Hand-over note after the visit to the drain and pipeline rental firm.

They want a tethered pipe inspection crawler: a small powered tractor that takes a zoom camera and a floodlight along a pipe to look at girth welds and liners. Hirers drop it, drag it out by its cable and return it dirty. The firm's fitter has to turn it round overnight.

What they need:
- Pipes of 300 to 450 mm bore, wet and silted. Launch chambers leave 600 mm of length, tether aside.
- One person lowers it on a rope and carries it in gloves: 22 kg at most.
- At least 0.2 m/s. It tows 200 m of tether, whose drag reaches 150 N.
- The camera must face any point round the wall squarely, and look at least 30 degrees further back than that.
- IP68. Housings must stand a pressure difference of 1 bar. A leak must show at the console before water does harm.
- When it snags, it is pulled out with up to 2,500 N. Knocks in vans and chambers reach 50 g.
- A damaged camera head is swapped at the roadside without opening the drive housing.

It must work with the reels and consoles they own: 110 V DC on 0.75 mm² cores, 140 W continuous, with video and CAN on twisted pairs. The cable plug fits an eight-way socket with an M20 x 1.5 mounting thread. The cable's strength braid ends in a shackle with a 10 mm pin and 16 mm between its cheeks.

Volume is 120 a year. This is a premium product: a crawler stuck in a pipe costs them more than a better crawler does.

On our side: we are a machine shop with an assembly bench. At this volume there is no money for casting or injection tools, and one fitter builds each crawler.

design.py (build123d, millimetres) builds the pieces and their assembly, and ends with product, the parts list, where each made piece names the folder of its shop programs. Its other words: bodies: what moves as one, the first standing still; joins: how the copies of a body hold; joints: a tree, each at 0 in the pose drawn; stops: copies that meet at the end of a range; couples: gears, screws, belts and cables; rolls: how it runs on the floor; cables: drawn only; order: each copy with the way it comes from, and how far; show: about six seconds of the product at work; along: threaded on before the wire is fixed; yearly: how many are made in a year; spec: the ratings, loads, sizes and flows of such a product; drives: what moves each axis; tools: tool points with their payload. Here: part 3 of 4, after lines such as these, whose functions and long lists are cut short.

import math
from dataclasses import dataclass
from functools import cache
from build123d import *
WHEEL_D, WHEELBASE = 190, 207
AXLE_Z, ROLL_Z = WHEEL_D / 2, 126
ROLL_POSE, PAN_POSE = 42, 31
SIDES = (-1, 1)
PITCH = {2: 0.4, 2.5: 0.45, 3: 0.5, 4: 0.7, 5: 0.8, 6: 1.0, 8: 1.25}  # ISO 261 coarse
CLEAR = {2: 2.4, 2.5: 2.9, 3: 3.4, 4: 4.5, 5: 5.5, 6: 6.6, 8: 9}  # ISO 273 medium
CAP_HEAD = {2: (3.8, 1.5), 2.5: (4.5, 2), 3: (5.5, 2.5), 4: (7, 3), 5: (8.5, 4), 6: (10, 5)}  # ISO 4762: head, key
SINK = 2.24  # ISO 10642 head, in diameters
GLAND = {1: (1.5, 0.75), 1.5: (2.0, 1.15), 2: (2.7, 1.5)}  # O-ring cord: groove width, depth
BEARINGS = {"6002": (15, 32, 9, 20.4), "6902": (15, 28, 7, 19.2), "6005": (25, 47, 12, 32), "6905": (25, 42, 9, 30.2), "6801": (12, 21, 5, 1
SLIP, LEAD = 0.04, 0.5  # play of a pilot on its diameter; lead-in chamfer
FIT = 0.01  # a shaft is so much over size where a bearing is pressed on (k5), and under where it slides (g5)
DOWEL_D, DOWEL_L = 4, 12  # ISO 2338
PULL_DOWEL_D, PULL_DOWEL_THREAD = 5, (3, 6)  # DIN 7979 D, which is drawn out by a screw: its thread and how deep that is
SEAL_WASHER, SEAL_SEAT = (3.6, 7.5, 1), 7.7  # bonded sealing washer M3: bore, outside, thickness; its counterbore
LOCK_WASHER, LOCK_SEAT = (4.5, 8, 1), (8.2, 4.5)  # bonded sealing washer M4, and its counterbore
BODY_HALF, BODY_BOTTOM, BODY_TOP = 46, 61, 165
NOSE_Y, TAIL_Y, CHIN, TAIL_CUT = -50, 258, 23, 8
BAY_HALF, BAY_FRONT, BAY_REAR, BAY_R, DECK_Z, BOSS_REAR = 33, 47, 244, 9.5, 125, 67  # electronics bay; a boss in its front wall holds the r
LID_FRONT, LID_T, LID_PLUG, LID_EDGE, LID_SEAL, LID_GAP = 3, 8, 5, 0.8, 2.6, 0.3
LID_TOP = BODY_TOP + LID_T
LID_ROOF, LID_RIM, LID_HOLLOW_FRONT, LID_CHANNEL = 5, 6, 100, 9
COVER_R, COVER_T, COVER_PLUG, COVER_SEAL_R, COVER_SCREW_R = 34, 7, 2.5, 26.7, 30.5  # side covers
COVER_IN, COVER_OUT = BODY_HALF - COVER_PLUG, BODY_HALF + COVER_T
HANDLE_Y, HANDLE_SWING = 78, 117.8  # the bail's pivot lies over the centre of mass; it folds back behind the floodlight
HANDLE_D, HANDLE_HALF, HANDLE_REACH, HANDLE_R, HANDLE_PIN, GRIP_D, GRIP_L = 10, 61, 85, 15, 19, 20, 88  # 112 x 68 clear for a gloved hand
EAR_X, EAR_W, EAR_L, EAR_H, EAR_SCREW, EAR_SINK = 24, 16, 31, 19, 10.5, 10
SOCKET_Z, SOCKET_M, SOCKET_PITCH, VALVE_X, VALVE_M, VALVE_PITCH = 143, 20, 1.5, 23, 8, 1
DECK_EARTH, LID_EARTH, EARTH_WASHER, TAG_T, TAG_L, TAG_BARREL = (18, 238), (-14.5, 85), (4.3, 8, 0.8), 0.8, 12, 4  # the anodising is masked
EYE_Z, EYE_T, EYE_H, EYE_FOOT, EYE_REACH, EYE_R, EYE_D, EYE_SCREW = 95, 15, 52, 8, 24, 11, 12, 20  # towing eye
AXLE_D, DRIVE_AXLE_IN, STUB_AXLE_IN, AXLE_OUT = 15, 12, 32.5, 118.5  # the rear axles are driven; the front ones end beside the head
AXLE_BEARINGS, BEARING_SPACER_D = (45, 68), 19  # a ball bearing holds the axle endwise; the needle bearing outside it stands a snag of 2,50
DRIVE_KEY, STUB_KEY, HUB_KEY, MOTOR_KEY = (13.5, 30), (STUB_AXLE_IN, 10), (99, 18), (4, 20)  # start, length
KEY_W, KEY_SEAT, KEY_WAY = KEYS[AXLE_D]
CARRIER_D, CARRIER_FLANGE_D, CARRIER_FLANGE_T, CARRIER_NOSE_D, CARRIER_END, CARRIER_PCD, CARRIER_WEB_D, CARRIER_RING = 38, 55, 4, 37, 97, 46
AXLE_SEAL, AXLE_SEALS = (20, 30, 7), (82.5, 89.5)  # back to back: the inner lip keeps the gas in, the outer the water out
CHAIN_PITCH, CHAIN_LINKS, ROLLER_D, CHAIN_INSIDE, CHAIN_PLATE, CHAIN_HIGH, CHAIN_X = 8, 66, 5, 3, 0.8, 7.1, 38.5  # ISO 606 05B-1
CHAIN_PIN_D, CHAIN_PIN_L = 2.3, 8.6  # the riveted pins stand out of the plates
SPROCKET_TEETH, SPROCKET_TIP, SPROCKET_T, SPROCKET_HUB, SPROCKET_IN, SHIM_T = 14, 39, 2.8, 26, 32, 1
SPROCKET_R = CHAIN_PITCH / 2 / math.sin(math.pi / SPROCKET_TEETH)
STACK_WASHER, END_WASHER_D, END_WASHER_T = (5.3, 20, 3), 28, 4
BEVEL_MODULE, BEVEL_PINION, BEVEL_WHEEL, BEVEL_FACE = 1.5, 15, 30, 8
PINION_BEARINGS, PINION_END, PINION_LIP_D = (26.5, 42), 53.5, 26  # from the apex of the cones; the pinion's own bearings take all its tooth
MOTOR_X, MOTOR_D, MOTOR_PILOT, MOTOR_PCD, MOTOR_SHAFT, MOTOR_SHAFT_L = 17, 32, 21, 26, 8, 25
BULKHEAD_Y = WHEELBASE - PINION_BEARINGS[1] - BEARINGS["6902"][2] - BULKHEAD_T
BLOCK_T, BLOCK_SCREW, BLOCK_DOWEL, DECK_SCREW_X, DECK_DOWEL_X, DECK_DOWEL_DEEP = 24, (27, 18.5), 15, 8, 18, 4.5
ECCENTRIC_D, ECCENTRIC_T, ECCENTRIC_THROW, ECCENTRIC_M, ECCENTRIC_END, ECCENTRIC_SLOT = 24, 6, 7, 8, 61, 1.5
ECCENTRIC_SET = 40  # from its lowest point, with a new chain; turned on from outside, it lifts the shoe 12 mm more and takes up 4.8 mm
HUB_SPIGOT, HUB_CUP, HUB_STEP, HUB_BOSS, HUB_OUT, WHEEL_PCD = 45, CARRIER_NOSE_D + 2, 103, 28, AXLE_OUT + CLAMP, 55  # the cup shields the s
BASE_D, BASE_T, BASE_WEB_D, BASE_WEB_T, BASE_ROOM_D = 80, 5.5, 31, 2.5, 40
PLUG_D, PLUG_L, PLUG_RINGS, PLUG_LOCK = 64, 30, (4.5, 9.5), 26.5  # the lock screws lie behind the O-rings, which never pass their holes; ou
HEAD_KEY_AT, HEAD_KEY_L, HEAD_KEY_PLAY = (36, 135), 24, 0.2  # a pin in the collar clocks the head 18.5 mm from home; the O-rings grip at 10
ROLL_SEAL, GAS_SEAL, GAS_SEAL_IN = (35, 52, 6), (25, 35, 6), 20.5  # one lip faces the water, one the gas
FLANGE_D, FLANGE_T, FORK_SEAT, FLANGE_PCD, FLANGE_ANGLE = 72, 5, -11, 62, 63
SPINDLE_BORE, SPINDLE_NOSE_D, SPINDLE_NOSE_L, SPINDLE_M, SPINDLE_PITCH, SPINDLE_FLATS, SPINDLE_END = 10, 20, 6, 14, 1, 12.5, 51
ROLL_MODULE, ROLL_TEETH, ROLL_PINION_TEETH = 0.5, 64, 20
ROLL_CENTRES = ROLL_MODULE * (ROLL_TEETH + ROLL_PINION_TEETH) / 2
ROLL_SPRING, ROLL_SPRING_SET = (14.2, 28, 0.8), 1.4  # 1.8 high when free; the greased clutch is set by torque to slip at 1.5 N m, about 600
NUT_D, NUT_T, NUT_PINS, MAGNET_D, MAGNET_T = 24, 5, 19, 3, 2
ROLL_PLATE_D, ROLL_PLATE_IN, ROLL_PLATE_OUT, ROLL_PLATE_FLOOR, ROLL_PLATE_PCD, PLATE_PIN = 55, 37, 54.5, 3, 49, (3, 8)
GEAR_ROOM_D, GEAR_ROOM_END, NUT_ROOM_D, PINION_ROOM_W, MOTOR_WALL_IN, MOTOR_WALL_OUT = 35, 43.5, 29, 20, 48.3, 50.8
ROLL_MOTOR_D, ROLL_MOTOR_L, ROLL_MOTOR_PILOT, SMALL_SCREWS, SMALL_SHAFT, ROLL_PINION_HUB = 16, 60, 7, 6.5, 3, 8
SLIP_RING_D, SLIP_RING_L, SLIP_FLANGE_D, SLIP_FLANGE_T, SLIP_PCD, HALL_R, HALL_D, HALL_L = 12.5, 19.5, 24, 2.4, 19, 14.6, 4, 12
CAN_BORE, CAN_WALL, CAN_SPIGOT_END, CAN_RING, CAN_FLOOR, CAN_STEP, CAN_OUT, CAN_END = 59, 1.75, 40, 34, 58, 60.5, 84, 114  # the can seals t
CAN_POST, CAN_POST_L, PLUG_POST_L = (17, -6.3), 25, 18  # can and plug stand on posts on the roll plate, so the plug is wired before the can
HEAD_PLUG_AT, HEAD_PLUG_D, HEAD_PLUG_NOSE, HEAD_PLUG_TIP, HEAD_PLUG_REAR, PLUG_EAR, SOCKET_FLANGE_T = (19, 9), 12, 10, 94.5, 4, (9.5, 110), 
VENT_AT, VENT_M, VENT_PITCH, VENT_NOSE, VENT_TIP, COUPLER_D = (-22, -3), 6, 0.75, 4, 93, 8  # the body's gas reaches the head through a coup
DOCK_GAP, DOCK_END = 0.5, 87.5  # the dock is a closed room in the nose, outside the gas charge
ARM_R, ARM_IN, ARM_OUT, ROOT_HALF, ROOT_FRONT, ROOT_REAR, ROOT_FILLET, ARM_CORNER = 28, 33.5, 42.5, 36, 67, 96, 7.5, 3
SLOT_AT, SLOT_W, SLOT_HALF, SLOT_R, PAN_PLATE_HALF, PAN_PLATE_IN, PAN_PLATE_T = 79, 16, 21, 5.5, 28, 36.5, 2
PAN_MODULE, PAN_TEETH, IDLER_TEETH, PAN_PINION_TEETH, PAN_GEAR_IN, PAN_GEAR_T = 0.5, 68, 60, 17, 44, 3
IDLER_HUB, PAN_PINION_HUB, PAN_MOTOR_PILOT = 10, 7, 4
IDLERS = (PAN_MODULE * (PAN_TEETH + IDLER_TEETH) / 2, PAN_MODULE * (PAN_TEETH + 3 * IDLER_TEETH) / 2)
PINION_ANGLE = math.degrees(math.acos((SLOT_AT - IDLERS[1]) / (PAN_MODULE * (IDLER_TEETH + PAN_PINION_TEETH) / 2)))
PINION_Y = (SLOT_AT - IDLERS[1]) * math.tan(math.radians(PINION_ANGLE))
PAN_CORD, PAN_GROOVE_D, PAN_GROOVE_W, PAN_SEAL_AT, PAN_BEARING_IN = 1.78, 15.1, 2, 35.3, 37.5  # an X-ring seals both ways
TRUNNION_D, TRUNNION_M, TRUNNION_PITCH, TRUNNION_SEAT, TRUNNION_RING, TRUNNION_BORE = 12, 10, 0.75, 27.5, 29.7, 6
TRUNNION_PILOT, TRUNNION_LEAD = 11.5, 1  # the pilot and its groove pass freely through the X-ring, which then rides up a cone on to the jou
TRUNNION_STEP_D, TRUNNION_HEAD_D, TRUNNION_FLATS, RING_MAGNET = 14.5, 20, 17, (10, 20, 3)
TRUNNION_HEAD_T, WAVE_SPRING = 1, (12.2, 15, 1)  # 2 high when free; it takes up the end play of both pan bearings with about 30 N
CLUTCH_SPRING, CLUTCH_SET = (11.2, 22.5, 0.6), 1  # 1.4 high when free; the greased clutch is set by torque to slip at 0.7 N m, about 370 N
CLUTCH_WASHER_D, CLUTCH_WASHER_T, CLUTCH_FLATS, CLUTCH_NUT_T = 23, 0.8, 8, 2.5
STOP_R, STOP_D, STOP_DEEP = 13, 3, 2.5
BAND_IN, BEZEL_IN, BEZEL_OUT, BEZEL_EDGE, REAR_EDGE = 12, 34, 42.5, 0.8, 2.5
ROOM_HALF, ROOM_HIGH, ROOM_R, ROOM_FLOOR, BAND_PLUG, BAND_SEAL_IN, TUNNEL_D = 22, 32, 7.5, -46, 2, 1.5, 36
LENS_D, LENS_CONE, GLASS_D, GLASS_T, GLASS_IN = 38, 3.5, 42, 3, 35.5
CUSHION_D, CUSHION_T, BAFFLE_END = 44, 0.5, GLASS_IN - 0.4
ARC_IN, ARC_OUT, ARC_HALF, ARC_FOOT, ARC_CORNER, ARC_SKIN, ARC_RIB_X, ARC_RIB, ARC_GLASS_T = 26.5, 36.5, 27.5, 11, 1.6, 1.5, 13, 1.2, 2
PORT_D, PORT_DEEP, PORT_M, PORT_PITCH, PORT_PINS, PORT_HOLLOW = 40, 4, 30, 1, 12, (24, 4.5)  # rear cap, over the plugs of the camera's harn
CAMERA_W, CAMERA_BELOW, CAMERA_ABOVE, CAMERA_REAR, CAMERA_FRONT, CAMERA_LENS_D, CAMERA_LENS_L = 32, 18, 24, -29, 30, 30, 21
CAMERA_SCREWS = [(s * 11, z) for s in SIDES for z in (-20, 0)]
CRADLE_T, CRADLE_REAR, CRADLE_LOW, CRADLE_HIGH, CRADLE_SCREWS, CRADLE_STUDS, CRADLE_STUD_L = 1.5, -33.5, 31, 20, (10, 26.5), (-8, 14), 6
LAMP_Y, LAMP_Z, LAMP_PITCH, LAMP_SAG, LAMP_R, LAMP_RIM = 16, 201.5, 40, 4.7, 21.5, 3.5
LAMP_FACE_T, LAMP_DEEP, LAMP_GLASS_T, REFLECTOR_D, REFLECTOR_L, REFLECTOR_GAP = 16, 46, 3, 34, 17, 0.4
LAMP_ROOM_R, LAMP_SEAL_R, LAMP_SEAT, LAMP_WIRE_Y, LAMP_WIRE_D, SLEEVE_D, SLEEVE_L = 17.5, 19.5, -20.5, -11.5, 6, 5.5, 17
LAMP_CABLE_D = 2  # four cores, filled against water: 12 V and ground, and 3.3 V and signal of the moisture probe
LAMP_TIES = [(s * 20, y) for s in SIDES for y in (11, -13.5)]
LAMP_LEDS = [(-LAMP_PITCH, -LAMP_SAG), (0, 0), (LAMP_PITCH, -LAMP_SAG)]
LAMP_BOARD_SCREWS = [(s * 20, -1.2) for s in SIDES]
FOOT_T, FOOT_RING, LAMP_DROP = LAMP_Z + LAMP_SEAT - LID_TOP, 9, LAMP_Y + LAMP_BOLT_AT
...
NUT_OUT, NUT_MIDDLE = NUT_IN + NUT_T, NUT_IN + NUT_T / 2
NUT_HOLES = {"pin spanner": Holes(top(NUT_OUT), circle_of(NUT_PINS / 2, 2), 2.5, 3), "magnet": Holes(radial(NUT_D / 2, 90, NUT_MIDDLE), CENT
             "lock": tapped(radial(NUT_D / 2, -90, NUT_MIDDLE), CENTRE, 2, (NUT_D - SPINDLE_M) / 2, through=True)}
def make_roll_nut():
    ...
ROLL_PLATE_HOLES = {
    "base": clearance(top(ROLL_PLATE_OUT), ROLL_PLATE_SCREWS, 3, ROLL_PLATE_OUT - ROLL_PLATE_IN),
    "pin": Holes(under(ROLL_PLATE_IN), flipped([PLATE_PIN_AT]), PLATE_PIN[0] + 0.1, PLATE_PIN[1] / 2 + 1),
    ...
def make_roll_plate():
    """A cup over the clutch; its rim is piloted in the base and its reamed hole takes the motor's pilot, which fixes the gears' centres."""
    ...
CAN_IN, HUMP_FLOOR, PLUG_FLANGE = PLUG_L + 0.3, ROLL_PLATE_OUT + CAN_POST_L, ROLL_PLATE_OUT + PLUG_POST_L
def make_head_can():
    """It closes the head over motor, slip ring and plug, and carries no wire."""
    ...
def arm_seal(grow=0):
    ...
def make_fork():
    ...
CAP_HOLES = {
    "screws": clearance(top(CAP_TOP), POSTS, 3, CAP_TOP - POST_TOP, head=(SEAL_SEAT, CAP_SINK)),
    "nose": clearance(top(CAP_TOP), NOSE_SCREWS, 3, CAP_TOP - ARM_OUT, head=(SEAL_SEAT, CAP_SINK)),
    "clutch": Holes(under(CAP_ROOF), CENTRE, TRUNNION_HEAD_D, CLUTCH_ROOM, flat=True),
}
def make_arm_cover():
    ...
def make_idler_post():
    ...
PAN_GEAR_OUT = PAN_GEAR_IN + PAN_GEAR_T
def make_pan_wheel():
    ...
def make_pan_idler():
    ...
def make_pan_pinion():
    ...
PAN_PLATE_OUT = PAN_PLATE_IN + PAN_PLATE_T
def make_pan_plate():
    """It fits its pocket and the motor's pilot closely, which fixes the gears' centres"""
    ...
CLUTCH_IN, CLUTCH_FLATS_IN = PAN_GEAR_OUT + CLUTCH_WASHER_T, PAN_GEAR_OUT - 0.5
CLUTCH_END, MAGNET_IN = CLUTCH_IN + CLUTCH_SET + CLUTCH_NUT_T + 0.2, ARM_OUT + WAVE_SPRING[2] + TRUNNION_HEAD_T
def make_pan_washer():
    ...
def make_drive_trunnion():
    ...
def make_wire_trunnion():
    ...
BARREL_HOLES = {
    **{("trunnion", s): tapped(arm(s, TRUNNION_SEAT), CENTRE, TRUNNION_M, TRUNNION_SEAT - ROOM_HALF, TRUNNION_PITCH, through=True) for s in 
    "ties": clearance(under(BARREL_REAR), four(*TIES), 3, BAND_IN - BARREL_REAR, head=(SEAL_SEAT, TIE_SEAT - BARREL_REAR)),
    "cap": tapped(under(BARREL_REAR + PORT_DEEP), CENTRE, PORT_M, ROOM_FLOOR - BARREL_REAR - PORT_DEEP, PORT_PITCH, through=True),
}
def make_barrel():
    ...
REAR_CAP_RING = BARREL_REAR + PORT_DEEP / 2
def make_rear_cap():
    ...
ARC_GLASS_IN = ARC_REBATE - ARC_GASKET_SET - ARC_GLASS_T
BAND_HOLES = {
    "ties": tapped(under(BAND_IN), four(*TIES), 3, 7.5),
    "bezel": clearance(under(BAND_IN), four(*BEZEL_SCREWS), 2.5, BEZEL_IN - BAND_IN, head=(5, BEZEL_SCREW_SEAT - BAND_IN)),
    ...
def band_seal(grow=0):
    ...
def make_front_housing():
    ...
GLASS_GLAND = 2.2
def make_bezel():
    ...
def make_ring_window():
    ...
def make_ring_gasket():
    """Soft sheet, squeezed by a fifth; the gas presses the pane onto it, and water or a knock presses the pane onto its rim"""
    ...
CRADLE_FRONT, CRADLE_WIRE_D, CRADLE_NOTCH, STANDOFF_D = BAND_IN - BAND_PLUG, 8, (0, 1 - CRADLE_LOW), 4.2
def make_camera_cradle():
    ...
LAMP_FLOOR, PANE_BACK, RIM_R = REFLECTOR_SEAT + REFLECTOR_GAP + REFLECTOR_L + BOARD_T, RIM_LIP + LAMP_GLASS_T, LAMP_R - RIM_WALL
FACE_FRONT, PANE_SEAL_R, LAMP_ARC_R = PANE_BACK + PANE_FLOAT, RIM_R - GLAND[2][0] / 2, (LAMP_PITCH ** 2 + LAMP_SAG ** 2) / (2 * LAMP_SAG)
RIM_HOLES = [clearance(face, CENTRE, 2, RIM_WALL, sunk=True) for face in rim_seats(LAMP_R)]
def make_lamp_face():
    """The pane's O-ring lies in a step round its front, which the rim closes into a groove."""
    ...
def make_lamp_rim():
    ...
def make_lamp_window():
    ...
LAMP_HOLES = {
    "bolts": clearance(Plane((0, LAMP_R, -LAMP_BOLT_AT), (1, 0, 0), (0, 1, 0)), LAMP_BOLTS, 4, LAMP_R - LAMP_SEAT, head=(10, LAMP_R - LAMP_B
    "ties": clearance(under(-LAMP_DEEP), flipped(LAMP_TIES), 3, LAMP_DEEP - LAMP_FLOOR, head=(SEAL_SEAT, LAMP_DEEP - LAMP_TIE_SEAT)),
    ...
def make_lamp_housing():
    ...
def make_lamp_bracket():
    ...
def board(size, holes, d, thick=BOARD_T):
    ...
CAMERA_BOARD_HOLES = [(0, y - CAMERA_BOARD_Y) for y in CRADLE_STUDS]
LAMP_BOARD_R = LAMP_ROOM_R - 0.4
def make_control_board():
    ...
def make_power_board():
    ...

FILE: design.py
def make_head_board():
    """Its tongue reaches between the cover's bosses to the ring magnet."""
    with BuildPart() as bare:
        with BuildSketch() as outline:
            for front, wide in ((HEAD_BOARD_NECK, HEAD_BOARD_W), (HEAD_BOARD_FRONT, HEAD_TONGUE_W)):
                with Locations((front, 0)):
                    Rectangle(HEAD_BOARD_REAR - front, wide, align=(Align.MIN, Align.CENTER))
            fillet(outline.vertices(), 2)
            for places, d in ((HEAD_BOARD_SCREWS, 2.2), (POSTS, HEAD_BOARD_HOLE)):
                with Locations(*places):
                    Circle(d / 2, mode=Mode.SUBTRACT)
        extrude(amount=THIN_BOARD_T)
    return bare.part


def make_camera_board():
    return board(CAMERA_BOARD_SIZE, CAMERA_BOARD_HOLES, 3.2)


def make_ring_board():
    with BuildPart() as bare:
        extrude(light_arc(), THIN_BOARD_T)
        with Locations(*ARC_SCREWS):
            Hole(2.2 / 2)
    return bare.part


def make_lamp_board():
    with BuildPart() as bare:
        extrude(kidney(LAMP_BOARD_R), BOARD_T)
        with Locations(*LAMP_BOARD_SCREWS):
            Hole(2.7 / 2)
        with Locations(*LAMP_TIES):
            Hole(CLEAR[3] / 2)
    return bare.part


# ================================================================== bought parts
def turned(*corners, holes=()):
    with BuildPart() as part:
        revolve(section(*corners), Axis.Z)
        drill(*holes)
    return part.part


def socket_screw(key, head_top, deep, *corners):
    with BuildPart() as screw:
        revolve(section(*corners), Axis.Z)
        with BuildSketch(top(head_top)):
            RegularPolygon(key / 2, 6, major_radius=False)
        extrude(amount=-deep, mode=Mode.SUBTRACT)
    return screw.part


@cache
def cap_screw(d, length):  # ISO 4762
    head, key = CAP_HEAD[d]
    return socket_screw(key, d, 0.55 * d, (0, -length), (d / 2, -length, 0.12 * d), (d / 2, 0), (head / 2, 0), (head / 2, d, 0.08 * d), (0, d))


@cache
def sunk_screw(d, length):  # ISO 10642
    return socket_screw({2: 1.3, 3: 2, 4: 2.5, 6: 4}[d], 0, 0.44 * d, (0, -length), (d / 2, -length, 0.1 * d), (d / 2, (1 - SINK) * d / 2), (SINK * d / 2, 0), (0, 0))


@cache
def button_screw(d, length):  # ISO 7380
    r, high = 0.95 * d, 0.55 * d
    return socket_screw({3: 2, 4: 2.5}[d], high, 0.36 * d, (0, -length), (d / 2, -length, 0.12 * d), (d / 2, 0), (r, 0), (r, 0.15 * high), (0.91 * r, 0.4 * high), (0.7 * r, 0.76 * high),
                        (0.42 * r, high), (0, high))


def dowel(d, length):
    return turned((0, 0), (d / 2, 0, d / 10), (d / 2, length, d / 10), (0, length))


def pull_dowel():
    r, (thread, deep) = PULL_DOWEL_D / 2, PULL_DOWEL_THREAD
    return turned((0, 0), (r, 0, LEAD), (r, DOWEL_L, 0.3), (0, DOWEL_L), holes=[tapped(top(DOWEL_L), CENTRE, thread, deep)])


def square_key(start, length):
    """A key to DIN 6885 B as it lies in its seat, toward +y."""
    with BuildPart() as key, Locations((0, AXLE_D / 2 - KEY_SEAT, start)):
        Box(KEY_W, KEY_W, length, align=(Align.CENTER, Align.MIN, Align.MIN))
    return key.part


def earth_tag():
    """A ring terminal; its barrel points along +x."""
    bore, outside, _ = EARTH_WASHER
    with BuildPart() as tag:
        with BuildSketch():
            Circle(outside / 2)
            Rectangle(TAG_L - 1, TAG_BARREL - 1, align=(Align.MIN, Align.CENTER))
            Circle(bore / 2, mode=Mode.SUBTRACT)
        extrude(amount=TAG_T)
        with BuildSketch(Plane.YZ.offset(TAG_L)), Locations((0, TAG_BARREL / 2 - 0.2)):
            Circle(TAG_BARREL / 2)
        extrude(amount=-TAG_L / 2)
    return tag.part


def end_washer():
    r, thick = END_WASHER_D / 2, END_WASHER_T
    return turned((0, 0), (r, 0), (r, thick, 1), (0, thick), holes=[clearance(top(thick), CENTRE, 6, thick, sunk=True)])


@cache
def set_screw(d, length):  # ISO 4026
    return socket_screw({2: 0.9, 3: 1.5, 4: 2}[d], 0, d / 2, (0, -length), (d / 2, -length, 0.12 * d), (d / 2, 0), (0, 0))


@cache
def ring(bore, outside, thick):
    return turned((bore / 2, 0), (outside / 2, 0), (outside / 2, thick), (bore / 2, thick))


def inner_ring(name):
    bore, _, wide, shoulder = BEARINGS[name]
    return turned((bore / 2, 0, 0.3), (shoulder / 2, 0), (shoulder / 2, wide), (bore / 2, wide, 0.3))


@cache
def outer_ring(name):
    _, outside, wide, shoulder = BEARINGS[name]
    return turned((shoulder / 2 + 0.3, 0), (outside / 2, 0, 0.3), (outside / 2, wide, 0.3), (shoulder / 2 + 0.3, wide))


@cache
def lip_seal(shaft, outside, wide):
    """A radial shaft seal of the pressure type, whose lip faces +z; its rubber skin is 0.2 over the size of its seat (ISO 6194)."""
    r, big, wall = shaft / 2, outside / 2 + 0.1, wide / 4
    return turned((r + 0.4, 0), (big, 0, 0.3), (big, wide), (big - 0.8, wide), (big - 0.8, wall), (r + 1.2, wall), (r + 1.0, 0.9 * wide), (r + 0.2, 0.9 * wide), (r - 0.15, 0.7 * wide))


@cache
def o_ring(seat, cord):
    """An O-ring as it lies on the floor of a shaft's groove."""
    with BuildPart() as seal:
        Torus((seat + cord) / 2, cord / 2)
    return seal.part


def shaft_seal(d, cord):
    return o_ring(d - SLIP - 2 * GLAND[cord][1], cord)


def face_seal(outline, cord):
    """An O-ring as it lies in a face groove whose rim is at z = 0."""
    path = outline.wire().moved(Pos(0, 0, cord / 2 - GLAND[cord][1]))
    with BuildPart() as seal:
        with BuildSketch(Plane(path @ 0, z_dir=path % 0)):
            Circle(cord / 2)
        sweep(path=path)
    return seal.part


def face_seal_name(outline, cord, shore=70):
    return f"O-ring {round(outline.wire().length / math.pi - cord)} x {cord} NBR {shore}"


def x_ring():
    """A four-lipped ring, midway between its shaft and the floor of its groove."""
    with BuildPart() as seal:
        with BuildSketch(Plane.XZ), Locations(((TRUNNION_D + PAN_GROOVE_D) / 4, 0)):
            RectangleRounded(PAN_CORD, PAN_CORD, 0.2 * PAN_CORD)
            with PolarLocations(0.8 * PAN_CORD, 4):
                Circle(0.38 * PAN_CORD, mode=Mode.SUBTRACT)
        revolve(axis=Axis.Z)
    return seal.part


def disc_spring(bore, outside, thick, high):  # DIN 2093, at the height it is set to
    return turned((bore / 2, high - thick), (outside / 2, 0), (outside / 2, thick), (bore / 2, high))


SPACER_STUD = 5


def hex_spacer(length):  # M3, male and female
    with BuildPart() as spacer:
        with BuildSketch():
            RegularPolygon(5.5 / 2, 6, major_radius=False)
        extrude(amount=length)
        Cylinder(1.5, SPACER_STUD, align=(Align.CENTER, Align.CENTER, Align.MAX))
        drill(Holes(top(length), CENTRE, 3, min(length - 1, 7), flat=True))
    return spacer.part


def thin_nut(d, across_flats, high):
    with BuildPart() as nut:
        with BuildSketch():
            RegularPolygon(across_flats / 2, 6, major_radius=False)
            Circle(d / 2, mode=Mode.SUBTRACT)
        extrude(amount=high)
    return nut.part


def roller_chain():
    """One loop round both sprockets; it is closed by a connecting link whose spring clip faces the body"""
    rising = [(WRAP[-1][0] - k * CHAIN_PITCH * math.cos(RUN_SLOPE), WRAP[-1][1] + k * CHAIN_PITCH * math.sin(RUN_SLOPE)) for k in range(1, RUN_LINKS)]
    half = [(k * CHAIN_PITCH, SPROCKET_R) for k in range(1, RUN_LINKS)] + WRAP + rising
    pins = [(0, SPROCKET_R), *half, (0, CHAIN_CREST), *[(-x, y) for x, y in half[::-1]]]
    plates = [Pos((a[0] + b[0]) / 2, (a[1] + b[1]) / 2) * Rot(0, 0, math.degrees(math.atan2(b[1] - a[1], b[0] - a[0]))) for a, b in zip(pins, pins[1:] + pins[:1])]
    with BuildPart() as chain:
        for layer in (0, 1):
            for side in SIDES:
                with BuildSketch(top(CHAIN_X + side * (CHAIN_INSIDE / 2 + layer * CHAIN_PLATE))), Locations(*plates[layer::2]):
                    SlotCenterToCenter(CHAIN_PITCH, CHAIN_HIGH - 0.4 * layer)
                extrude(amount=side * CHAIN_PLATE)
        with Locations(*[(x, y, CHAIN_X) for x, y in pins]):
            Cylinder(ROLLER_D / 2, CHAIN_INSIDE)
            Cylinder(CHAIN_PIN_D / 2, CHAIN_PIN_L)
    return chain.part

def bevel_gear(teeth, mate, phase, shaft, hub):
    """A straight bevel gear whose cone has its apex at the origin; hub: the corners of its body from the heel round to the toe."""
    m, cone = BEVEL_MODULE, math.atan2(teeth, mate)
    heel, out = Vector(m * teeth / 2, 0, m * mate / 2), Vector(math.cos(cone), 0, -math.sin(cone))
    toe, virtual = 1 - BEVEL_FACE / heel.length, teeth / math.cos(cone)
    side = tooth_flank(m, virtual, 0.15)
    side = [(side[0][0] - 0.4, side[0][1])] + side[1:]
    points = [heel + out * (x - m * virtual / 2) + Vector(0, y, 0) for x, y in (polar(r, a) for r, a in [(r, -a) for r, a in side] + side[::-1])]
    tooth = Solid.make_loft([Wire.make_polygon([p * f for p in points]) for f in (toe + 0.01, 0.99)], ruled=True)
    root = heel - out * 1.25 * m
    with BuildPart() as wheel:
        revolve(section((root.X * toe, root.Z * toe), (root.X, root.Z), *hub), Axis.Z)
        with PolarLocations(0, teeth, phase):
            add(tooth)
        keyway(-PINION_END, PINION_END, shaft)
    return wheel.part


def bevel_wheel():
    back, front, r, hub = SPROCKET_IN - MOTOR_X, BEVEL_IN - MOTOR_X, (AXLE_D + SLIP / 2) / 2, SPROCKET_HUB / 2
    return bevel_gear(BEVEL_WHEEL, BEVEL_PINION, 180 / BEVEL_WHEEL, AXLE_D, [(20.6, back), (r, back, LEAD), (r, front), (hub, front, LEAD), (hub, 10), (14.2, 10)])


def bevel_pinion():
    r, shank, shoulder = (MOTOR_SHAFT + SLIP / 2) / 2, (BEARINGS["6902"][0] + FIT) / 2, BEARING_SPACER_D / 2
    return bevel_gear(BEVEL_PINION, BEVEL_WHEEL, 0, MOTOR_SHAFT, [(shoulder, 23.7), (shoulder, PINION_BEARINGS[0]), (shank, PINION_BEARINGS[0]), (shank, PINION_END, LEAD), (r, PINION_END, LEAD),
                                                                  (r, 16.4), (5.6, 16.4)])


MOTOR_L, CARRIER_IN_GEARBOX = 135, (6, -8, -5)  # the output shaft is held in its gearbox by the last planet carrier: radius, from, to


def drive_motor():
    """Gearbox, motor and encoder; the face is at z = 0."""
    r, (carrier, rear, front) = MOTOR_D / 2, CARRIER_IN_GEARBOX
    return turned((0, -MOTOR_L), (r - 2, -MOTOR_L, 1), (r - 2, -123), (r - 1, -123), (r - 1, -55), (r, -55), (r, 0, LEAD), (MOTOR_PILOT / 2, 0), (MOTOR_PILOT / 2, 2),
                  (MOTOR_SHAFT / 2 + 0.05, 2), (MOTOR_SHAFT / 2 + 0.05, front + 0.05), (carrier + 0.1, front + 0.05), (carrier + 0.1, rear), (0, rear), holes=[Holes(top(0), MOTOR_SCREWS, 3, 6, flat=True)])


def drive_shaft():
    r, (carrier, rear, front) = MOTOR_SHAFT / 2, CARRIER_IN_GEARBOX
    return turned((0, rear), (carrier, rear), (carrier, front), (r, front), (r, MOTOR_SHAFT_L, 0.3), (0, MOTOR_SHAFT_L)) - parallel_key(*MOTOR_KEY, MOTOR_SHAFT)


def small_shaft(length):
    """An output shaft with a flat toward +y."""
    r = SMALL_SHAFT / 2
    with BuildPart() as shaft:
        revolve(section((0, -4), (r, -4), (r, length, 0.3), (0, length)), Axis.Z)
        with Locations((0, r - 0.5, r)):
            Box(SMALL_SHAFT, r, length, align=(Align.CENTER, Align.MIN, Align.MIN), mode=Mode.SUBTRACT)
    return shaft.part


SMALL_MOTOR_SCREWS = [(s * SMALL_SCREWS, 0) for s in SIDES]


def roll_motor():
    r = ROLL_MOTOR_D / 2
    return turned((0, -ROLL_MOTOR_L), (r, -ROLL_MOTOR_L, 1), (r, 0), (ROLL_MOTOR_PILOT / 2, 0), (ROLL_MOTOR_PILOT / 2, 1), (SMALL_SHAFT / 2 + 0.03, 1), (SMALL_SHAFT / 2 + 0.03, -4), (0, -4),
                  holes=[Holes(top(0), SMALL_MOTOR_SCREWS, 2, 4, flat=True)])


PAN_MOTOR_T, PAN_MOTOR_TAIL = 15, 29


def pan_motor():
    """Worm gearbox with its face at z = 0; motor and encoder lie along -x."""
    with BuildPart() as motor:
        Box(17, 12, PAN_MOTOR_T, align=(Align.CENTER, Align.CENTER, Align.MAX))
        with BuildSketch(Plane.YZ), Locations((0, 6 - PAN_MOTOR_T)):
            Circle(6)
            Rectangle(10, 12, mode=Mode.INTERSECT)
        extrude(amount=-PAN_MOTOR_TAIL)
        Cylinder(PAN_MOTOR_PILOT / 2, 0.7, align=(Align.CENTER, Align.CENTER, Align.MIN))
        drill(Holes(top(0), SMALL_MOTOR_SCREWS, 2, 4, flat=True), Holes(top(0.7), CENTRE, SMALL_SHAFT + 0.06, 4.7, flat=True))
    return motor.part


SLIP_ROTOR_L = 4


def slip_ring_stator():
    return turned((0, 6), (2.55, 6), (2.55, 0), (SLIP_FLANGE_D / 2, 0), (SLIP_FLANGE_D / 2, SLIP_FLANGE_T), (SLIP_RING_D / 2, SLIP_FLANGE_T), (SLIP_RING_D / 2, SLIP_RING_L), (0, SLIP_RING_L),
                  holes=[Holes(top(SLIP_FLANGE_T), SLIP_SCREWS, 2.2, SLIP_FLANGE_T, through=True)])


def rod(d, start, end):
    return turned((0, start), (d / 2, start), (d / 2, end), (0, end))


def zoom_camera():
    with BuildPart() as camera:
        with BuildSketch(top(CAMERA_REAR)), Locations((0, (CAMERA_ABOVE - CAMERA_BELOW) / 2)):
            RectangleRounded(CAMERA_W, CAMERA_ABOVE + CAMERA_BELOW, 1.5)
        extrude(amount=CAMERA_FRONT - CAMERA_LENS_L - CAMERA_REAR)
        r = CAMERA_LENS_D / 2
        revolve(section((0, 0), (r, 0), (r, CAMERA_FRONT, LEAD), (r - 2, CAMERA_FRONT), (r - 4, CAMERA_FRONT - 2), (0, CAMERA_FRONT - 0.5)), Axis.Z)
        drill(Holes(Plane.XZ.offset(CAMERA_BELOW), CAMERA_SCREWS, 2, 4, flat=True))
    return camera.part


def reflector():
    """A parabolic cup that stands on its board."""
    r = REFLECTOR_D / 2
    with BuildPart() as cup:
        with BuildSketch(Plane.XZ):
            with BuildLine():
                ThreePointArc((5.5, 0.6), (11.5, 7), (r - 0.8, REFLECTOR_L))
                Polyline((r - 0.8, REFLECTOR_L), (r, REFLECTOR_L), (r, REFLECTOR_L - 2), (13, 6.5), (7, 0), (5.5, 0), (5.5, 0.6))
            make_face()
        revolve(axis=Axis.Z)
    return cup.part


SOCKET_L, VALVE_L = 20, 10


def bulkhead_fitting(thread, length, across_flats, *outer, high=6):
    """A fitting that screws into a wall over its own O-ring."""
    with BuildPart() as fitting:
        revolve(section((0, -length), (thread / 2, -length, LEAD), (thread / 2, 0), *outer), Axis.Z)
        with BuildSketch():
            RegularPolygon(across_flats / 2, 6, major_radius=False, rotation=30)
        extrude(amount=high)
    return fitting.part


def tether_socket():
    return bulkhead_fitting(SOCKET_M, SOCKET_L, 24, (10, 7), (11, 8), (11, 24, 1), (8.5, 24), (8.5, 12), (0, 12))


def fill_valve():
    return bulkhead_fitting(VALVE_M, VALVE_L, 11, (4, 8), (5, 8), (5, 19, 1.5), (0, 19))


def relief_valve():
    """Its knob lifts the poppet, to let the gas out before a cover is opened."""
    return bulkhead_fitting(VALVE_M, VALVE_L, 11, (5, 1), (5, 14, 0.5), (1.5, 14), (1.5, 16), (4.5, 16), (4.5, 19, 0.8), (0, 19))


def flanged(thick, screws, *corners):
    """A round connector with two ears; its flange stands on z = 0."""
    with BuildPart() as connector:
        with BuildSketch():
            Circle(HEAD_PLUG_D / 2 + 1.5)
            SlotCenterToCenter(2 * PLUG_EAR[0], 7.6, rotation=PLUG_EAR[1])
            Circle(HEAD_PLUG_D / 2 - 0.1, mode=Mode.SUBTRACT)
        extrude(amount=thick)
        revolve(section(*corners), Axis.Z)
        drill(screws)
    return connector.part


PLUG_FLANGE_T, SOCKET_REAR, COUPLER_L = 2, DOCK_WALL + 1, DOCK_WALL - 0.5


def head_plug():
    shell, nose, back, tip = (HEAD_PLUG_D - SLIP) / 2, HEAD_PLUG_NOSE / 2, CAN_OUT - PLUG_FLANGE, HEAD_PLUG_TIP - PLUG_FLANGE
    return flanged(PLUG_FLANGE_T, clearance(top(PLUG_FLANGE_T), PLUG_EARS, 3, PLUG_FLANGE_T),
                   (0, -HEAD_PLUG_REAR), (nose, -HEAD_PLUG_REAR), (nose, 0), (shell, 0), (shell, back, 0.3), (nose, back), (nose, tip, 1), (0, tip))


def head_socket():
    """Its mouth is at z = 0."""
    shell, bore, floor = (HEAD_PLUG_D - SLIP) / 2, HEAD_PLUG_NOSE / 2 + 0.05, HEAD_PLUG_TIP + 0.5 - DOCK_END + SOCKET_FLANGE_T
    rear = SOCKET_FLANGE_T + SOCKET_REAR
    return flanged(SOCKET_FLANGE_T, clearance(under(0), flipped(PLUG_EARS), 3, SOCKET_FLANGE_T, sunk=True),
                   (bore, 0, 0.6), (shell, 0), (shell, rear, LEAD), (0, rear), (0, floor), (bore, floor))


def head_vent():
    tip = VENT_TIP - CAN_OUT
    return bulkhead_fitting(VENT_M, CAN_OUT - HUMP_FLOOR, 8, (VENT_NOSE / 2, 1), (VENT_NOSE / 2, tip, 0.6), (0, tip), high=2.5)


def gas_coupler():
    r, bore, floor = COUPLER_D / 2, VENT_NOSE / 2 + 0.05, VENT_TIP + 0.5 - DOCK_END
    return turned((bore, -0.5, 0.8), (r + 0.8, -0.5), (r + 0.8, 0), (r, 0), (r, COUPLER_L, LEAD), (0, COUPLER_L), (0, floor), (bore, floor))


def slab(wide, long, thick, corner=3, holes=()):
    with BuildPart() as part:
        with BuildSketch():
            RectangleRounded(wide, long, corner)
        extrude(amount=thick)
        drill(*holes)
    return part.part


def converter():
    high = CONVERTER_SIZE[2]
    return slab(*CONVERTER_SIZE, holes=[clearance(top(high), CONVERTER_SCREWS, 3, high)])


# ================================================================== where the groups lie
PAN_Y = NOSE_Y + FORK_SEAT - ROOT_REAR
NOSE = Location(Plane((0, NOSE_Y, ROLL_Z), (-1, 0, 0), (0, 1, 0)))
SPINDLE = NOSE * Rot(0, 0, -ROLL_POSE)
ROLL_PINION = NOSE * Pos(0, ROLL_CENTRES) * Rot(0, 0, meshing(-ROLL_POSE, ROLL_TEETH, 90, ROLL_PINION_TEETH))
FORK = Location(Plane((0, PAN_Y, ROLL_Z), (1, 0, 0), (0, -1, 0))) * Rot(0, 0, ROLL_POSE)
BARREL = FORK * Rot(PAN_POSE, 0, 0)
ARMS = WIRE_ARM, GEAR_ARM = [FORK * Location(arm(s, 0)) for s in SIDES]
PAN_PINION = GEAR_ARM * Pos(SLOT_AT, PINION_Y) * Rot(0, 0, meshing(0, IDLER_TEETH, PINION_ANGLE, PAN_PINION_TEETH))
PAN_MOTOR = GEAR_ARM * Pos(SLOT_AT, PINION_Y, PAN_PLATE_IN) * Rot(0, 0, 90)
LAMP = Location(Plane((0, LAMP_Y, LAMP_Z), (1, 0, 0), (0, -1, 0)))
BRACKET = Pos(0, LAMP_DROP, LID_TOP)
CARRIERS = [Location(flank(s, 0, y, AXLE_Z)) for s in SIDES for y in (0, WHEELBASE)]  # front and rear at -x, front and rear at +x
AXLES = [frame * Rot(0, 0, -s * end * SPROCKET_TURN) for frame, (s, end) in zip(CARRIERS, four(1, 1))]
FRONT_AXLES, REAR_AXLES = AXLES[::2], AXLES[1::2]
COVERS = [Location(flank(s, 0, WHEELBASE / 2, AXLE_Z)) for s in SIDES]
ECCENTRICS = [frame * Pos(*ECCENTRIC_AT) * Rot(0, 0, ECCENTRIC_SET) for frame in COVERS]
BULKHEAD = Location(Plane((0, BULKHEAD_Y, AXLE_Z), (-1, 0, 0), (0, 1, 0)))
MOTORS = [BULKHEAD * Pos(-s * MOTOR_X, 0) for s in SIDES]
BEVELS = [Location(Plane((s * MOTOR_X, WHEELBASE, AXLE_Z), (s, 0, 0), (0, -1, 0))) * Rot(0, 0, s * SPROCKET_TURN * BEVEL_WHEEL / BEVEL_PINION) for s in SIDES]
DRIVE_SHAFTS = [frame * Pos(0, 0, WHEELBASE - BULKHEAD_Y) * Rot(0, 180, 0) for frame in BEVELS]
HANDLE = Pos(0, HANDLE_Y, LID_TOP + GRIP_D / 2)
EARS = [Pos(s * EAR_X, HANDLE_Y, LID_TOP) * Rot(0, 0, 90 - s * 90) for s in SIDES]
HEAD_PLUG, HEAD_DOCK = (NOSE * Pos(*HEAD_PLUG_AT, z) for z in (PLUG_FLANGE, DOCK_END - SOCKET_FLANGE_T))
EARTHS = [Pos(*DECK_EARTH, DECK_Z) * Rot(0, 0, 180), Pos(*LID_EARTH, BODY_TOP - LID_PLUG) * Rot(0, 180, -90)]
TAIL = Location(TAIL_FACE)
EYE = Location(Plane((0, TAIL_Y, EYE_Z), (0, 0, 1), (-1, 0, 0)))
CONTROL, POWER, CONVERTER = (Pos(0, y, DECK_Z + lift) for y, lift in ((CONTROL_Y, SPACER_L), (POWER_Y, POWER_SPACER_L), (POWER_Y, 0)))
HEAD_BOARD = WIRE_ARM * Pos(0, 0, ARM_OUT + BOARD_WASHER)
PROBES = [frame * Pos(x, y, lift) for frame, (x, y), lift in zip((CONTROL, HEAD_BOARD, LAMP), PROBE_AT, (BOARD_T, THIN_BOARD_T, BOARD_T - LAMP_FLOOR))]
CAMERA_BOARD = BARREL * Location(Plane((0, CAMERA_BOARD_Y, CRADLE_REAR + CRADLE_T - CRADLE_STUD_L), (-1, 0, 0), (0, 0, -1)))
ARCS = [BARREL * Rot(0, 0, turn) for turn in (0, 180)]
OVER = Rot(0, 180, 0)


def spots(frames, face, points, lift=0):
    """A place for each point of a face, in each of the frames."""
    return [frame * Location(face) * Pos(x, y, lift) for frame in frames for x, y in points]


def seats(frames, holes, lift=0):
    """A place for a screw in each hole of a set, on the floor of its counterbore if it has one."""
    return spots(frames, holes.face, holes.at, lift - (holes.head[1] if holes.head else 0))


def copies(places, piece):
    return [place * piece for place in places]


def along(frames, *stations):
    return [frame * Pos(0, 0, z) for frame in frames for z in stations]


if __name__ == "__main__":
    WORLD = [Location()]
    sealed = [*seats(ARMS, CAP_HOLES["screws"]), *seats([BARREL], BARREL_HOLES["ties"]), *seats([LAMP], LAMP_HOLES["ties"]), *seats(ARMS, CAP_HOLES["nose"]), *spots([NOSE], top(CAN_OUT), CAN_SCREWS)]
    on_washers = along(sealed, SEAL_WASHER[2])
    stack_ends = [frame * Location(under(z)) for frame, z in zip(AXLES, 2 * (SPROCKET_IN, BEVEL_IN))]
    locks = [p for s in SIDES for p in seats(WORLD, BODY_HOLES["lock", s])]
    shoe_pins = seats(ECCENTRICS, SHOE_SCREW)
    assembly = Compound(children=[
        make_body(),  # Body-1
        make_lid(),  # Lid-1
        Pos(0, 0, BODY_TOP) * face_seal(bay(LID_SEAL), 2),  # Lid seal-1
        *copies(seats(WORLD, LID_HOLES["screws"]), sunk_screw(4, 16)),  # Lid screw
        HANDLE * make_handle(),  # Handle-1
        HANDLE * Location(flank(1, -GRIP_L / 2, HANDLE_REACH)) * ring(HANDLE_D - 0.4, GRIP_D, GRIP_L),  # Handle grip-1
        *copies(EARS, make_handle_ear()),  # Handle ear
        *copies(seats(EARS, EAR_HOLES["screws"]), cap_screw(4, 16)),  # Handle screw
        *copies([Pos(0, CONTROL_Y + 10, LID_TOP - LID_ROOF) * OVER, BARREL * Location(flank(1, CAMERA_W / 2, 14, -14)) * Rot(0, 0, 90)], slab(24, 18, 4)),  # Desiccant
        EYE * make_towing_eye(),  # Towing eye-1
        *copies(seats([EYE], EYE_HOLES["screws"]), cap_screw(6, 20)),  # Eye screw
        TAIL * Pos(0, SOCKET_Z) * tether_socket(),  # Tether socket-1
        TAIL * Pos(VALVE_X, SOCKET_Z) * fill_valve(),  # Fill valve-1
        TAIL * Pos(-VALVE_X, SOCKET_Z) * relief_valve(),  # Relief valve-1
        HEAD_DOCK * head_socket(),  # Head socket-1
        *copies(spots([HEAD_DOCK], under(0), flipped(PLUG_EARS)), sunk_screw(3, 8)),  # Socket screw
        NOSE * Pos(*VENT_AT, DOCK_END) * gas_coupler(),  # Gas coupler-1
        *copies(EARTHS, ring(*EARTH_WASHER)),  # Earth washer
        *copies(along(EARTHS, EARTH_WASHER[2]), earth_tag()),  # Earth tag
        *copies(along(EARTHS, EARTH_WASHER[2] + TAG_T), cap_screw(4, 8)),  # Earth screw
        CONVERTER * converter(),  # Converter-1
        *copies(seats(WORLD, BODY_HOLES["converter"], CONVERTER_SIZE[2]), cap_screw(3, 18)),  # Converter screw
        *copies([Pos(s * WHEEL_BRIDGE[0], CONTROL_Y + WHEEL_BRIDGE[1], DECK_Z) for s in SIDES], slab(*GAP_PAD, corner=1)),  # Gap pad
        *copies(spots([CONTROL], top(-SPACER_L), CONTROL_HOLES), hex_spacer(SPACER_L)),  # Board spacer
        *copies(spots([POWER], top(-POWER_SPACER_L), POWER_HOLES), hex_spacer(POWER_SPACER_L)),  # Power spacer
        CONTROL * make_control_board(),  # Control board-1
        POWER * make_power_board(),  # Power board-1
        *copies(PROBES, slab(*PROBE_SIZE, corner=0.2)),  # Moisture probe
        *copies([p for frame, holes in ((CONTROL, CONTROL_HOLES), (POWER, POWER_HOLES), (CAMERA_BOARD, CAMERA_BOARD_HOLES)) for p in spots([frame], top(BOARD_T), holes)], cap_screw(3, 5)),  # Board screw
        BULKHEAD * make_motor_bulkhead(),  # Motor bulkhead-1
        BULKHEAD * make_pinion_block(),  # Pinion block-1
        *copies(spots([BULKHEAD], top(BLOCK_OUT), BLOCK_SCREWS), cap_screw(4, 30)),  # Block screw
        *copies(spots([BULKHEAD], top(0), BLOCK_DOWELS), dowel(DOWEL_D, DOWEL_L)),  # Drive dowel
        *copies(seats(WORLD, BODY_HOLES["dowels"], -DECK_T - DECK_DOWEL_DEEP), pull_dowel()),  # Pull dowel
        *copies(seats(WORLD, BODY_HOLES["drive"]), button_screw(4, 12)),  # Bulkhead screw
        *copies(MOTORS, drive_motor()),  # Drive motor
        *copies(DRIVE_SHAFTS, drive_shaft()),  # Drive motor shaft
        *copies(DRIVE_SHAFTS, parallel_key(*MOTOR_KEY, MOTOR_SHAFT)),  # Motor key
        *copies(seats([BULKHEAD], BULKHEAD_HOLES["motors"]), cap_screw(3, 10)),  # Motor screw
        *copies(BEVELS, bevel_pinion()),  # Bevel pinion
        *copies(along(BEVELS, *PINION_BEARINGS), outer_ring("6902")),  # Pinion bearing outer
        *copies(along(BEVELS, *PINION_BEARINGS), inner_ring("6902")),  # Pinion bearing inner
        *copies(BEVELS, make_pinion_spacer()),  # Pinion spacer
        *copies(COVERS, make_side_cover()),  # Side cover
        *copies([p * OVER for p in along(COVERS, BODY_HALF)], face_seal(stadium(COVER_SEAL_R), 1.5)),  # Cover seal
        *copies(seats(COVERS, COVER_HOLES["screws"]), cap_screw(3, 12)),  # Cover screw
        *copies(CARRIERS, make_bearing_carrier()),  # Bearing carrier
        *copies(along(CARRIERS, CARRIER_RING), shaft_seal(CARRIER_D, 1.5)),  # Carrier seal
        *copies(seats(CARRIERS, CARRIER_HOLES), sunk_screw(3, 8)),  # Carrier screw
        *copies(along(CARRIERS, AXLE_BEARINGS[0]), outer_ring("6002")),  # Axle bearing outer
        *copies(along(AXLES, AXLE_BEARINGS[0]), inner_ring("6002")),  # Axle bearing inner
        *copies(along(CARRIERS, AXLE_BEARINGS[1]), outer_ring("NA4902")),  # Needle bearing outer
        *copies(along(AXLES, AXLE_BEARINGS[1]), inner_ring("NA4902")),  # Needle bearing inner
        *copies(AXLES, make_axle_spacer()),  # Axle spacer
        *copies([p for f in CARRIERS for p in (f * Pos(0, 0, AXLE_SEALS[0] + AXLE_SEAL[2]) * OVER, f * Pos(0, 0, AXLE_SEALS[1]))], lip_seal(*AXLE_SEAL)),  # Axle seal
        *copies(FRONT_AXLES, make_stub_axle()),  # Stub axle
        *copies(REAR_AXLES, make_drive_axle()),  # Drive axle
        *copies(FRONT_AXLES, square_key(*STUB_KEY)),  # Sprocket key
        *copies(REAR_AXLES, parallel_key(*DRIVE_KEY)),  # Drive key
        *copies(AXLES, parallel_key(*HUB_KEY)),  # Hub key
        *copies(along(AXLES, AXLE_BEARINGS[0] - SHIM_T), ring(AXLE_D + 0.1, 20, SHIM_T)),  # Axle shim
        *copies(AXLES, make_sprocket()),  # Sprocket
        *copies(along(REAR_AXLES, MOTOR_X), bevel_wheel()),  # Bevel wheel
        *copies(stack_ends, ring(*STACK_WASHER)),  # Stack washer
        *copies(along(stack_ends, STACK_WASHER[2]), cap_screw(5, 12)),  # Stack screw
        *copies(COVERS, roller_chain()),  # Chain
        *copies(ECCENTRICS, make_chain_eccentric()),  # Chain eccentric
        *copies(along(ECCENTRICS, ECCENTRIC_RING), shaft_seal(ECCENTRIC_D, 1.5)),  # Eccentric seal
        *copies(along(ECCENTRICS, COVER_OUT), ring(8.4, 16, 1.6)),  # Eccentric washer
        *copies(along(ECCENTRICS, COVER_OUT + 1.6), thin_nut(ECCENTRIC_M, 13, 4)),  # Eccentric nut
        *copies(spots(COVERS, top(0), [(0, SHOE_Y)]), make_chain_shoe()),  # Chain shoe
        *copies(shoe_pins, ring(3.2, 9, 0.8)),  # Shoe washer
        *copies(along(shoe_pins, 0.8), button_screw(3, 6)),  # Shoe screw
        *copies(AXLES, make_hub_spacer()),  # Hub spacer
        *copies(along(AXLES, HUB_OUT), end_washer()),  # End washer
        *copies(along(AXLES, HUB_OUT + END_WASHER_T), sunk_screw(6, 16)),  # End screw
        *copies(AXLES, make_wheel_disc()),  # Wheel disc
        *copies(AXLES, make_tyre()),  # Tyre
        *copies(seats(AXLES, DISC_HOLES), cap_screw(5, 16)),  # Wheel screw
        NOSE * make_head_base(),  # Head base-1
        *copies(along([NOSE], *PLUG_RINGS), shaft_seal(PLUG_D, 2)),  # Plug seal
        NOSE * Pos(*polar(*HEAD_KEY_AT), -BASE_T) * dowel(DOWEL_D, HEAD_KEY_L),  # Head key-1
        *copies(locks, ring(*LOCK_WASHER)),  # Lock washer
        *copies(along(locks, LOCK_WASHER[2]), cap_screw(4, 16)),  # Lock screw
        NOSE * Pos(0, 0, FRONT_BEARING) * outer_ring("6005"),  # Roll bearing outer-1
        SPINDLE * Pos(0, 0, FRONT_BEARING) * inner_ring("6005"),  # Roll bearing inner-1
        NOSE * Pos(0, 0, REAR_BEARING) * outer_ring("6905"),  # Rear roll bearing outer-1
        SPINDLE * Pos(0, 0, REAR_BEARING) * inner_ring("6905"),  # Rear roll bearing inner-1
        NOSE * Pos(0, 0, ROLL_SEAL_SEAT) * OVER * lip_seal(*ROLL_SEAL),  # Roll seal-1
        NOSE * Pos(0, 0, GAS_SEAL_IN) * lip_seal(*GAS_SEAL),  # Gas seal-1
        SPINDLE * make_roll_spindle(),  # Roll spindle-1
        SPINDLE * Pos(0, 0, SPINDLE_RING) * shaft_seal(SPINDLE_NOSE_D, 1.5),  # Spindle seal-1
        *copies(seats([SPINDLE], SPINDLE_HOLES), sunk_screw(3, 12)),  # Flange screw
        SPINDLE * make_roll_gear(),  # Roll gear-1
        *copies(along([SPINDLE], SPINDLE_STEP, ROLL_GEAR_OUT), make_roll_washer()),  # Roll washer
        SPINDLE * Pos(0, 0, ROLL_SPRING_IN) * disc_spring(*ROLL_SPRING, ROLL_SPRING_SET),  # Roll spring-1
        SPINDLE * make_roll_nut(),  # Roll nut-1

        SPINDLE * Location(radial(SPINDLE_M / 2 + 4, -90, NUT_MIDDLE)) * set_screw(2, 4),  # Nut set screw-1
        SPINDLE * Location(radial(NUT_D / 2 - NUT_HOLES["magnet"].depth, 90, NUT_MIDDLE)) * rod(MAGNET_D, 0, MAGNET_T),  # Home magnet-1
        NOSE * make_roll_plate(),  # Roll plate-1
        NOSE * Pos(*PLATE_PIN_AT, ROLL_PLATE_IN - PLATE_PIN[1] / 2) * dowel(*PLATE_PIN),  # Plate pin-1
        *copies(seats([NOSE], ROLL_PLATE_HOLES["base"]), cap_screw(3, 25)),  # Roll plate screw
        NOSE * Pos(0, ROLL_CENTRES, MOTOR_WALL_OUT) * OVER * roll_motor(),  # Roll motor-1
        ROLL_PINION * Pos(0, 0, MOTOR_WALL_OUT) * OVER * small_shaft(13),  # Roll motor shaft-1
        *copies(seats([NOSE], ROLL_PLATE_HOLES["motor screws"]), sunk_screw(2, 6)),  # Roll motor screw
        ROLL_PINION * make_roll_pinion(),  # Roll pinion-1
        *copies(seats([ROLL_PINION], ROLL_PINION_SCREW) + seats([PAN_PINION], PAN_PINION_SCREW, (ROLL_PINION_HUB - PAN_PINION_HUB) / 2), set_screw(PINION_SCREW_M, 3)),  # Pinion set screw
        NOSE * Pos(0, 0, ROLL_PLATE_OUT) * slip_ring_stator(),  # Slip ring stator-1
        SPINDLE * Pos(0, 0, ROLL_PLATE_OUT) * rod(5, -SLIP_ROTOR_L, 6),  # Slip ring rotor-1
        *copies(seats([NOSE], ROLL_PLATE_HOLES["slip ring screws"], SLIP_FLANGE_T), cap_screw(2, 5)),  # Slip ring screw
        NOSE * Pos(*HALL_AT, NUT_MIDDLE - HALL_D / 2) * rod(HALL_D, 0, HALL_L),  # Home sensor-1
        NOSE * make_head_can(),  # Head can-1
        NOSE * Pos(0, 0, CAN_RING) * shaft_seal(CAN_BORE, 1.5),  # Can seal-1
        *copies(spots([NOSE], top(ROLL_PLATE_OUT), CAN_SCREWS), hex_spacer(CAN_POST_L)),  # Can post
        *copies(on_washers[16:], button_screw(3, 10)),  # Can screw
        *copies(spots([NOSE], top(ROLL_PLATE_OUT), PLUG_SCREWS), hex_spacer(PLUG_POST_L)),  # Plug post
        HEAD_PLUG * head_plug(),  # Head plug-1
        *copies(spots([HEAD_PLUG], top(PLUG_FLANGE_T), PLUG_EARS), cap_screw(3, 6)),  # Plug screw
        NOSE * Pos(*VENT_AT, CAN_OUT) * head_vent(),  # Head vent-1
        FORK * make_fork(),  # Fork-1
        *copies(along(ARMS, PAN_SEAL_AT), x_ring()),  # Pan seal
        *copies(along(ARMS, PAN_BEARING_IN), outer_ring("6801")),  # Pan bearing outer
        *copies(along(ARMS, PAN_BEARING_IN), inner_ring("6801")),  # Pan bearing inner
        GEAR_ARM * Pos(STOP_R, 0, ARM_OUT - 12) * dowel(STOP_D, 12),  # Stop pin-1
        *copies(spots(ARMS, top(0), POSTS), make_idler_post()),  # Idler post
        *copies(along(ARMS, ARM_OUT), face_seal(arm_seal(), 2)),  # Arm seal
        *copies(ARMS, make_arm_cover()),  # Arm cover
        *copies(sealed, ring(*SEAL_WASHER)),  # Sealing washer
        *copies(on_washers[:4], button_screw(3, 6)),  # Arm screw
        *copies(on_washers[12:16], button_screw(3, 14)),  # Nose screw
        GEAR_ARM * make_pan_plate(),  # Pan plate-1
        *copies(spots([GEAR_ARM], top(PAN_PLATE_OUT), PAN_PLATE_SCREWS), cap_screw(2.5, 6)),  # Pan plate screw
        PAN_MOTOR * pan_motor(),  # Pan motor-1
        PAN_PINION * Pos(0, 0, PAN_PLATE_IN) * small_shaft(10),  # Pan motor shaft-1
        *copies(spots([GEAR_ARM], top(PAN_PLATE_OUT), PAN_MOTOR_SCREWS), cap_screw(2, 5)),  # Pan motor screw
        PAN_PINION * make_pan_pinion(),  # Pan pinion-1
        *copies([GEAR_ARM * Pos(x, 0) * Rot(0, 0, turn) for x, turn in zip(IDLERS, (180 / IDLER_TEETH, 0))], make_pan_idler()),  # Pan idler
        GEAR_ARM * make_pan_wheel(),  # Pan wheel-1
        GEAR_ARM * Pos(0, 0, PAN_GEAR_OUT) * make_pan_washer(),  # Pan washer-1
        GEAR_ARM * Pos(0, 0, CLUTCH_IN) * disc_spring(*CLUTCH_SPRING, CLUTCH_SET),  # Clutch spring-1
        GEAR_ARM * Pos(0, 0, CLUTCH_IN + CLUTCH_SET) * thin_nut(TRUNNION_M, 14, CLUTCH_NUT_T),  # Clutch nut-1
        GEAR_ARM * make_drive_trunnion(),  # Drive trunnion-1
        WIRE_ARM * make_wire_trunnion(),  # Wire trunnion-1
        *copies(along(ARMS, TRUNNION_RING), shaft_seal(TRUNNION_PILOT, 1.5)),  # Trunnion seal
        WIRE_ARM * Pos(0, 0, ARM_OUT) * ring(*WAVE_SPRING),  # Wave spring-1
        WIRE_ARM * Pos(0, 0, MAGNET_IN) * ring(RING_MAGNET[0] + 0.1, *RING_MAGNET[1:]),  # Ring magnet-1
        *copies(spots([WIRE_ARM], top(ARM_OUT), HEAD_BOARD_SCREWS), ring(2.2, 5, BOARD_WASHER)),  # Board washer
        HEAD_BOARD * make_head_board(),  # Head board-1
        *copies(spots([HEAD_BOARD], top(THIN_BOARD_T), HEAD_BOARD_SCREWS), cap_screw(2, 6)),  # Head board screw
        BARREL * make_barrel(),  # Barrel-1
        BARREL * make_rear_cap(),  # Rear cap-1
        BARREL * Pos(0, 0, REAR_CAP_RING) * shaft_seal(PORT_D, 1.5),  # Cap seal-1
        BARREL * make_front_housing(),  # Front housing-1
        *copies([BARREL * Location(face) for face in (under(BAND_IN), top(BEZEL_IN))], face_seal(band_seal(), 1)),  # Housing seal
        *copies(on_washers[4:8], cap_screw(3, 40)),  # Tie screw
        BARREL * make_bezel(),  # Bezel-1
        *copies(seats([BARREL], BAND_HOLES["bezel"]), cap_screw(2.5, 20)),  # Bezel screw
        BARREL * Pos(0, 0, GLASS_IN) * rod(GLASS_D, 0, GLASS_T),  # Lens window-1
        BARREL * Pos(0, 0, GLASS_IN + GLASS_GLAND / 2) * o_ring(GLASS_D, 1.5),  # Lens seal-1
        BARREL * Pos(0, 0, GLASS_IN - CUSHION_T) * ring(TUNNEL_D, CUSHION_D, CUSHION_T),  # Lens cushion-1
        *copies(along(ARCS, ARC_GLASS_IN), make_ring_window()),  # Ring window
        *copies(along(ARCS, ARC_GLASS_IN + ARC_GLASS_T), make_ring_gasket()),  # Ring gasket
        *copies(along(ARCS, BEZEL_IN), make_ring_board()),  # Ring board
        *copies(spots(ARCS, top(BEZEL_IN + THIN_BOARD_T), ARC_SCREWS), cap_screw(2, 6)),  # Ring board screw
        BARREL * make_camera_cradle(),  # Camera cradle-1
        *copies(spots([BARREL], under(CRADLE_FRONT - CRADLE_T), flipped(CRADLE_FEET)), cap_screw(2.5, 6)),  # Cradle screw
        *copies(spots([BARREL], under(CRADLE_REAR + CRADLE_T), [(0, -y) for y in CRADLE_STUDS]), ring(3, STANDOFF_D, CRADLE_STUD_L)),  # Cradle standoff
        BARREL * zoom_camera(),  # Zoom camera-1
        *copies(spots([BARREL], Plane.XZ.offset(CAMERA_BELOW + CRADLE_T), CAMERA_SCREWS), cap_screw(2, 4)),  # Camera screw
        CAMERA_BOARD * make_camera_board(),  # Camera board-1
        LAMP * make_lamp_housing(),  # Lamp housing-1
        LAMP * Pos(0, 0, -LAMP_FLOOR) * make_lamp_board(),  # Lamp board-1
        *copies(seats([LAMP], LAMP_HOLES["board"], BOARD_T), cap_screw(2.5, 6)),  # Lamp board screw
        *copies(spots([LAMP], top(BOARD_T - LAMP_FLOOR), LAMP_LEDS), reflector()),  # Reflector
        LAMP * Pos(0, 0, -LAMP_FACE_T) * face_seal(kidney(LAMP_SEAL_R), 1.5),  # Lamp seal-1
        LAMP * make_lamp_face(),  # Lamp face-1
        LAMP * make_lamp_window(),  # Lamp window-1
        LAMP * Pos(0, 0, -PANE_BACK) * face_seal(kidney(PANE_SEAL_R), 2),  # Pane seal-1
        LAMP * make_lamp_rim(),  # Lamp rim-1
        *copies([p for holes in RIM_HOLES for p in seats([LAMP], holes)], sunk_screw(2, 5)),  # Rim screw
        *copies(on_washers[8:12], cap_screw(3, 30)),  # Lamp tie
        BRACKET * make_lamp_bracket(),  # Lamp bracket-1
        *copies([BRACKET * Location(face) * Pos(0, 0, 0.75 - GLAND[1.5][1]) for face in (under(0), top(FOOT_T))], o_ring(FOOT_RING, 1.5)),  # Bracket seal
        BRACKET * Pos(0, 0, -LID_ROOF) * ring(LAMP_CABLE_D, SLEEVE_D + 0.5, SLEEVE_L),  # Wire sleeve-1
        *copies(seats([LAMP], LAMP_HOLES["bolts"]), ring(4.3, 9, 0.8)),  # Lamp washer
        *copies(seats([LAMP], LAMP_HOLES["bolts"], 0.8), cap_screw(4, 55)),  # Lamp bolt
    ])


# ================================================================== the product
def at(frame, x=0, y=0, z=0):
    return [round(v, 3) for v in (frame * Pos(x, y, z)).position]


def way(frame, x, y, z):
    return [round(v, 6) for v in ((frame * Pos(x, y, z)).position - frame.position).normalized()]


def named(piece, count, group=0):
    """The names of the copies of a piece in one of several like groups."""
    return [f"{piece}-{group * count + k + 1}" for k in range(count)]


def made(name, material, finish, **more):
    return {name: {"folder": name.lower().replace(" ", "_"), "material": material, "finish": finish, **more}}


def bought(name, what, finish="stainless steel", **more):
    return {name: {"bought": what, "finish": finish, **more}}


def rubber(name, what):
    return bought(name, what, "black rubber", material="rubber NBR")


def thread(male, d, pitch, start, end):
    return {"male": male, "d": d, "pitch": pitch, "from": list(start), "to": list(end)}


def threads(*sets):
    return [thread(False, h.d, h.pitch or PITCH[h.d], at(Location(h.face), x, y), at(Location(h.face), x, y, -h.depth)) for h in sets for x, y in h.at]
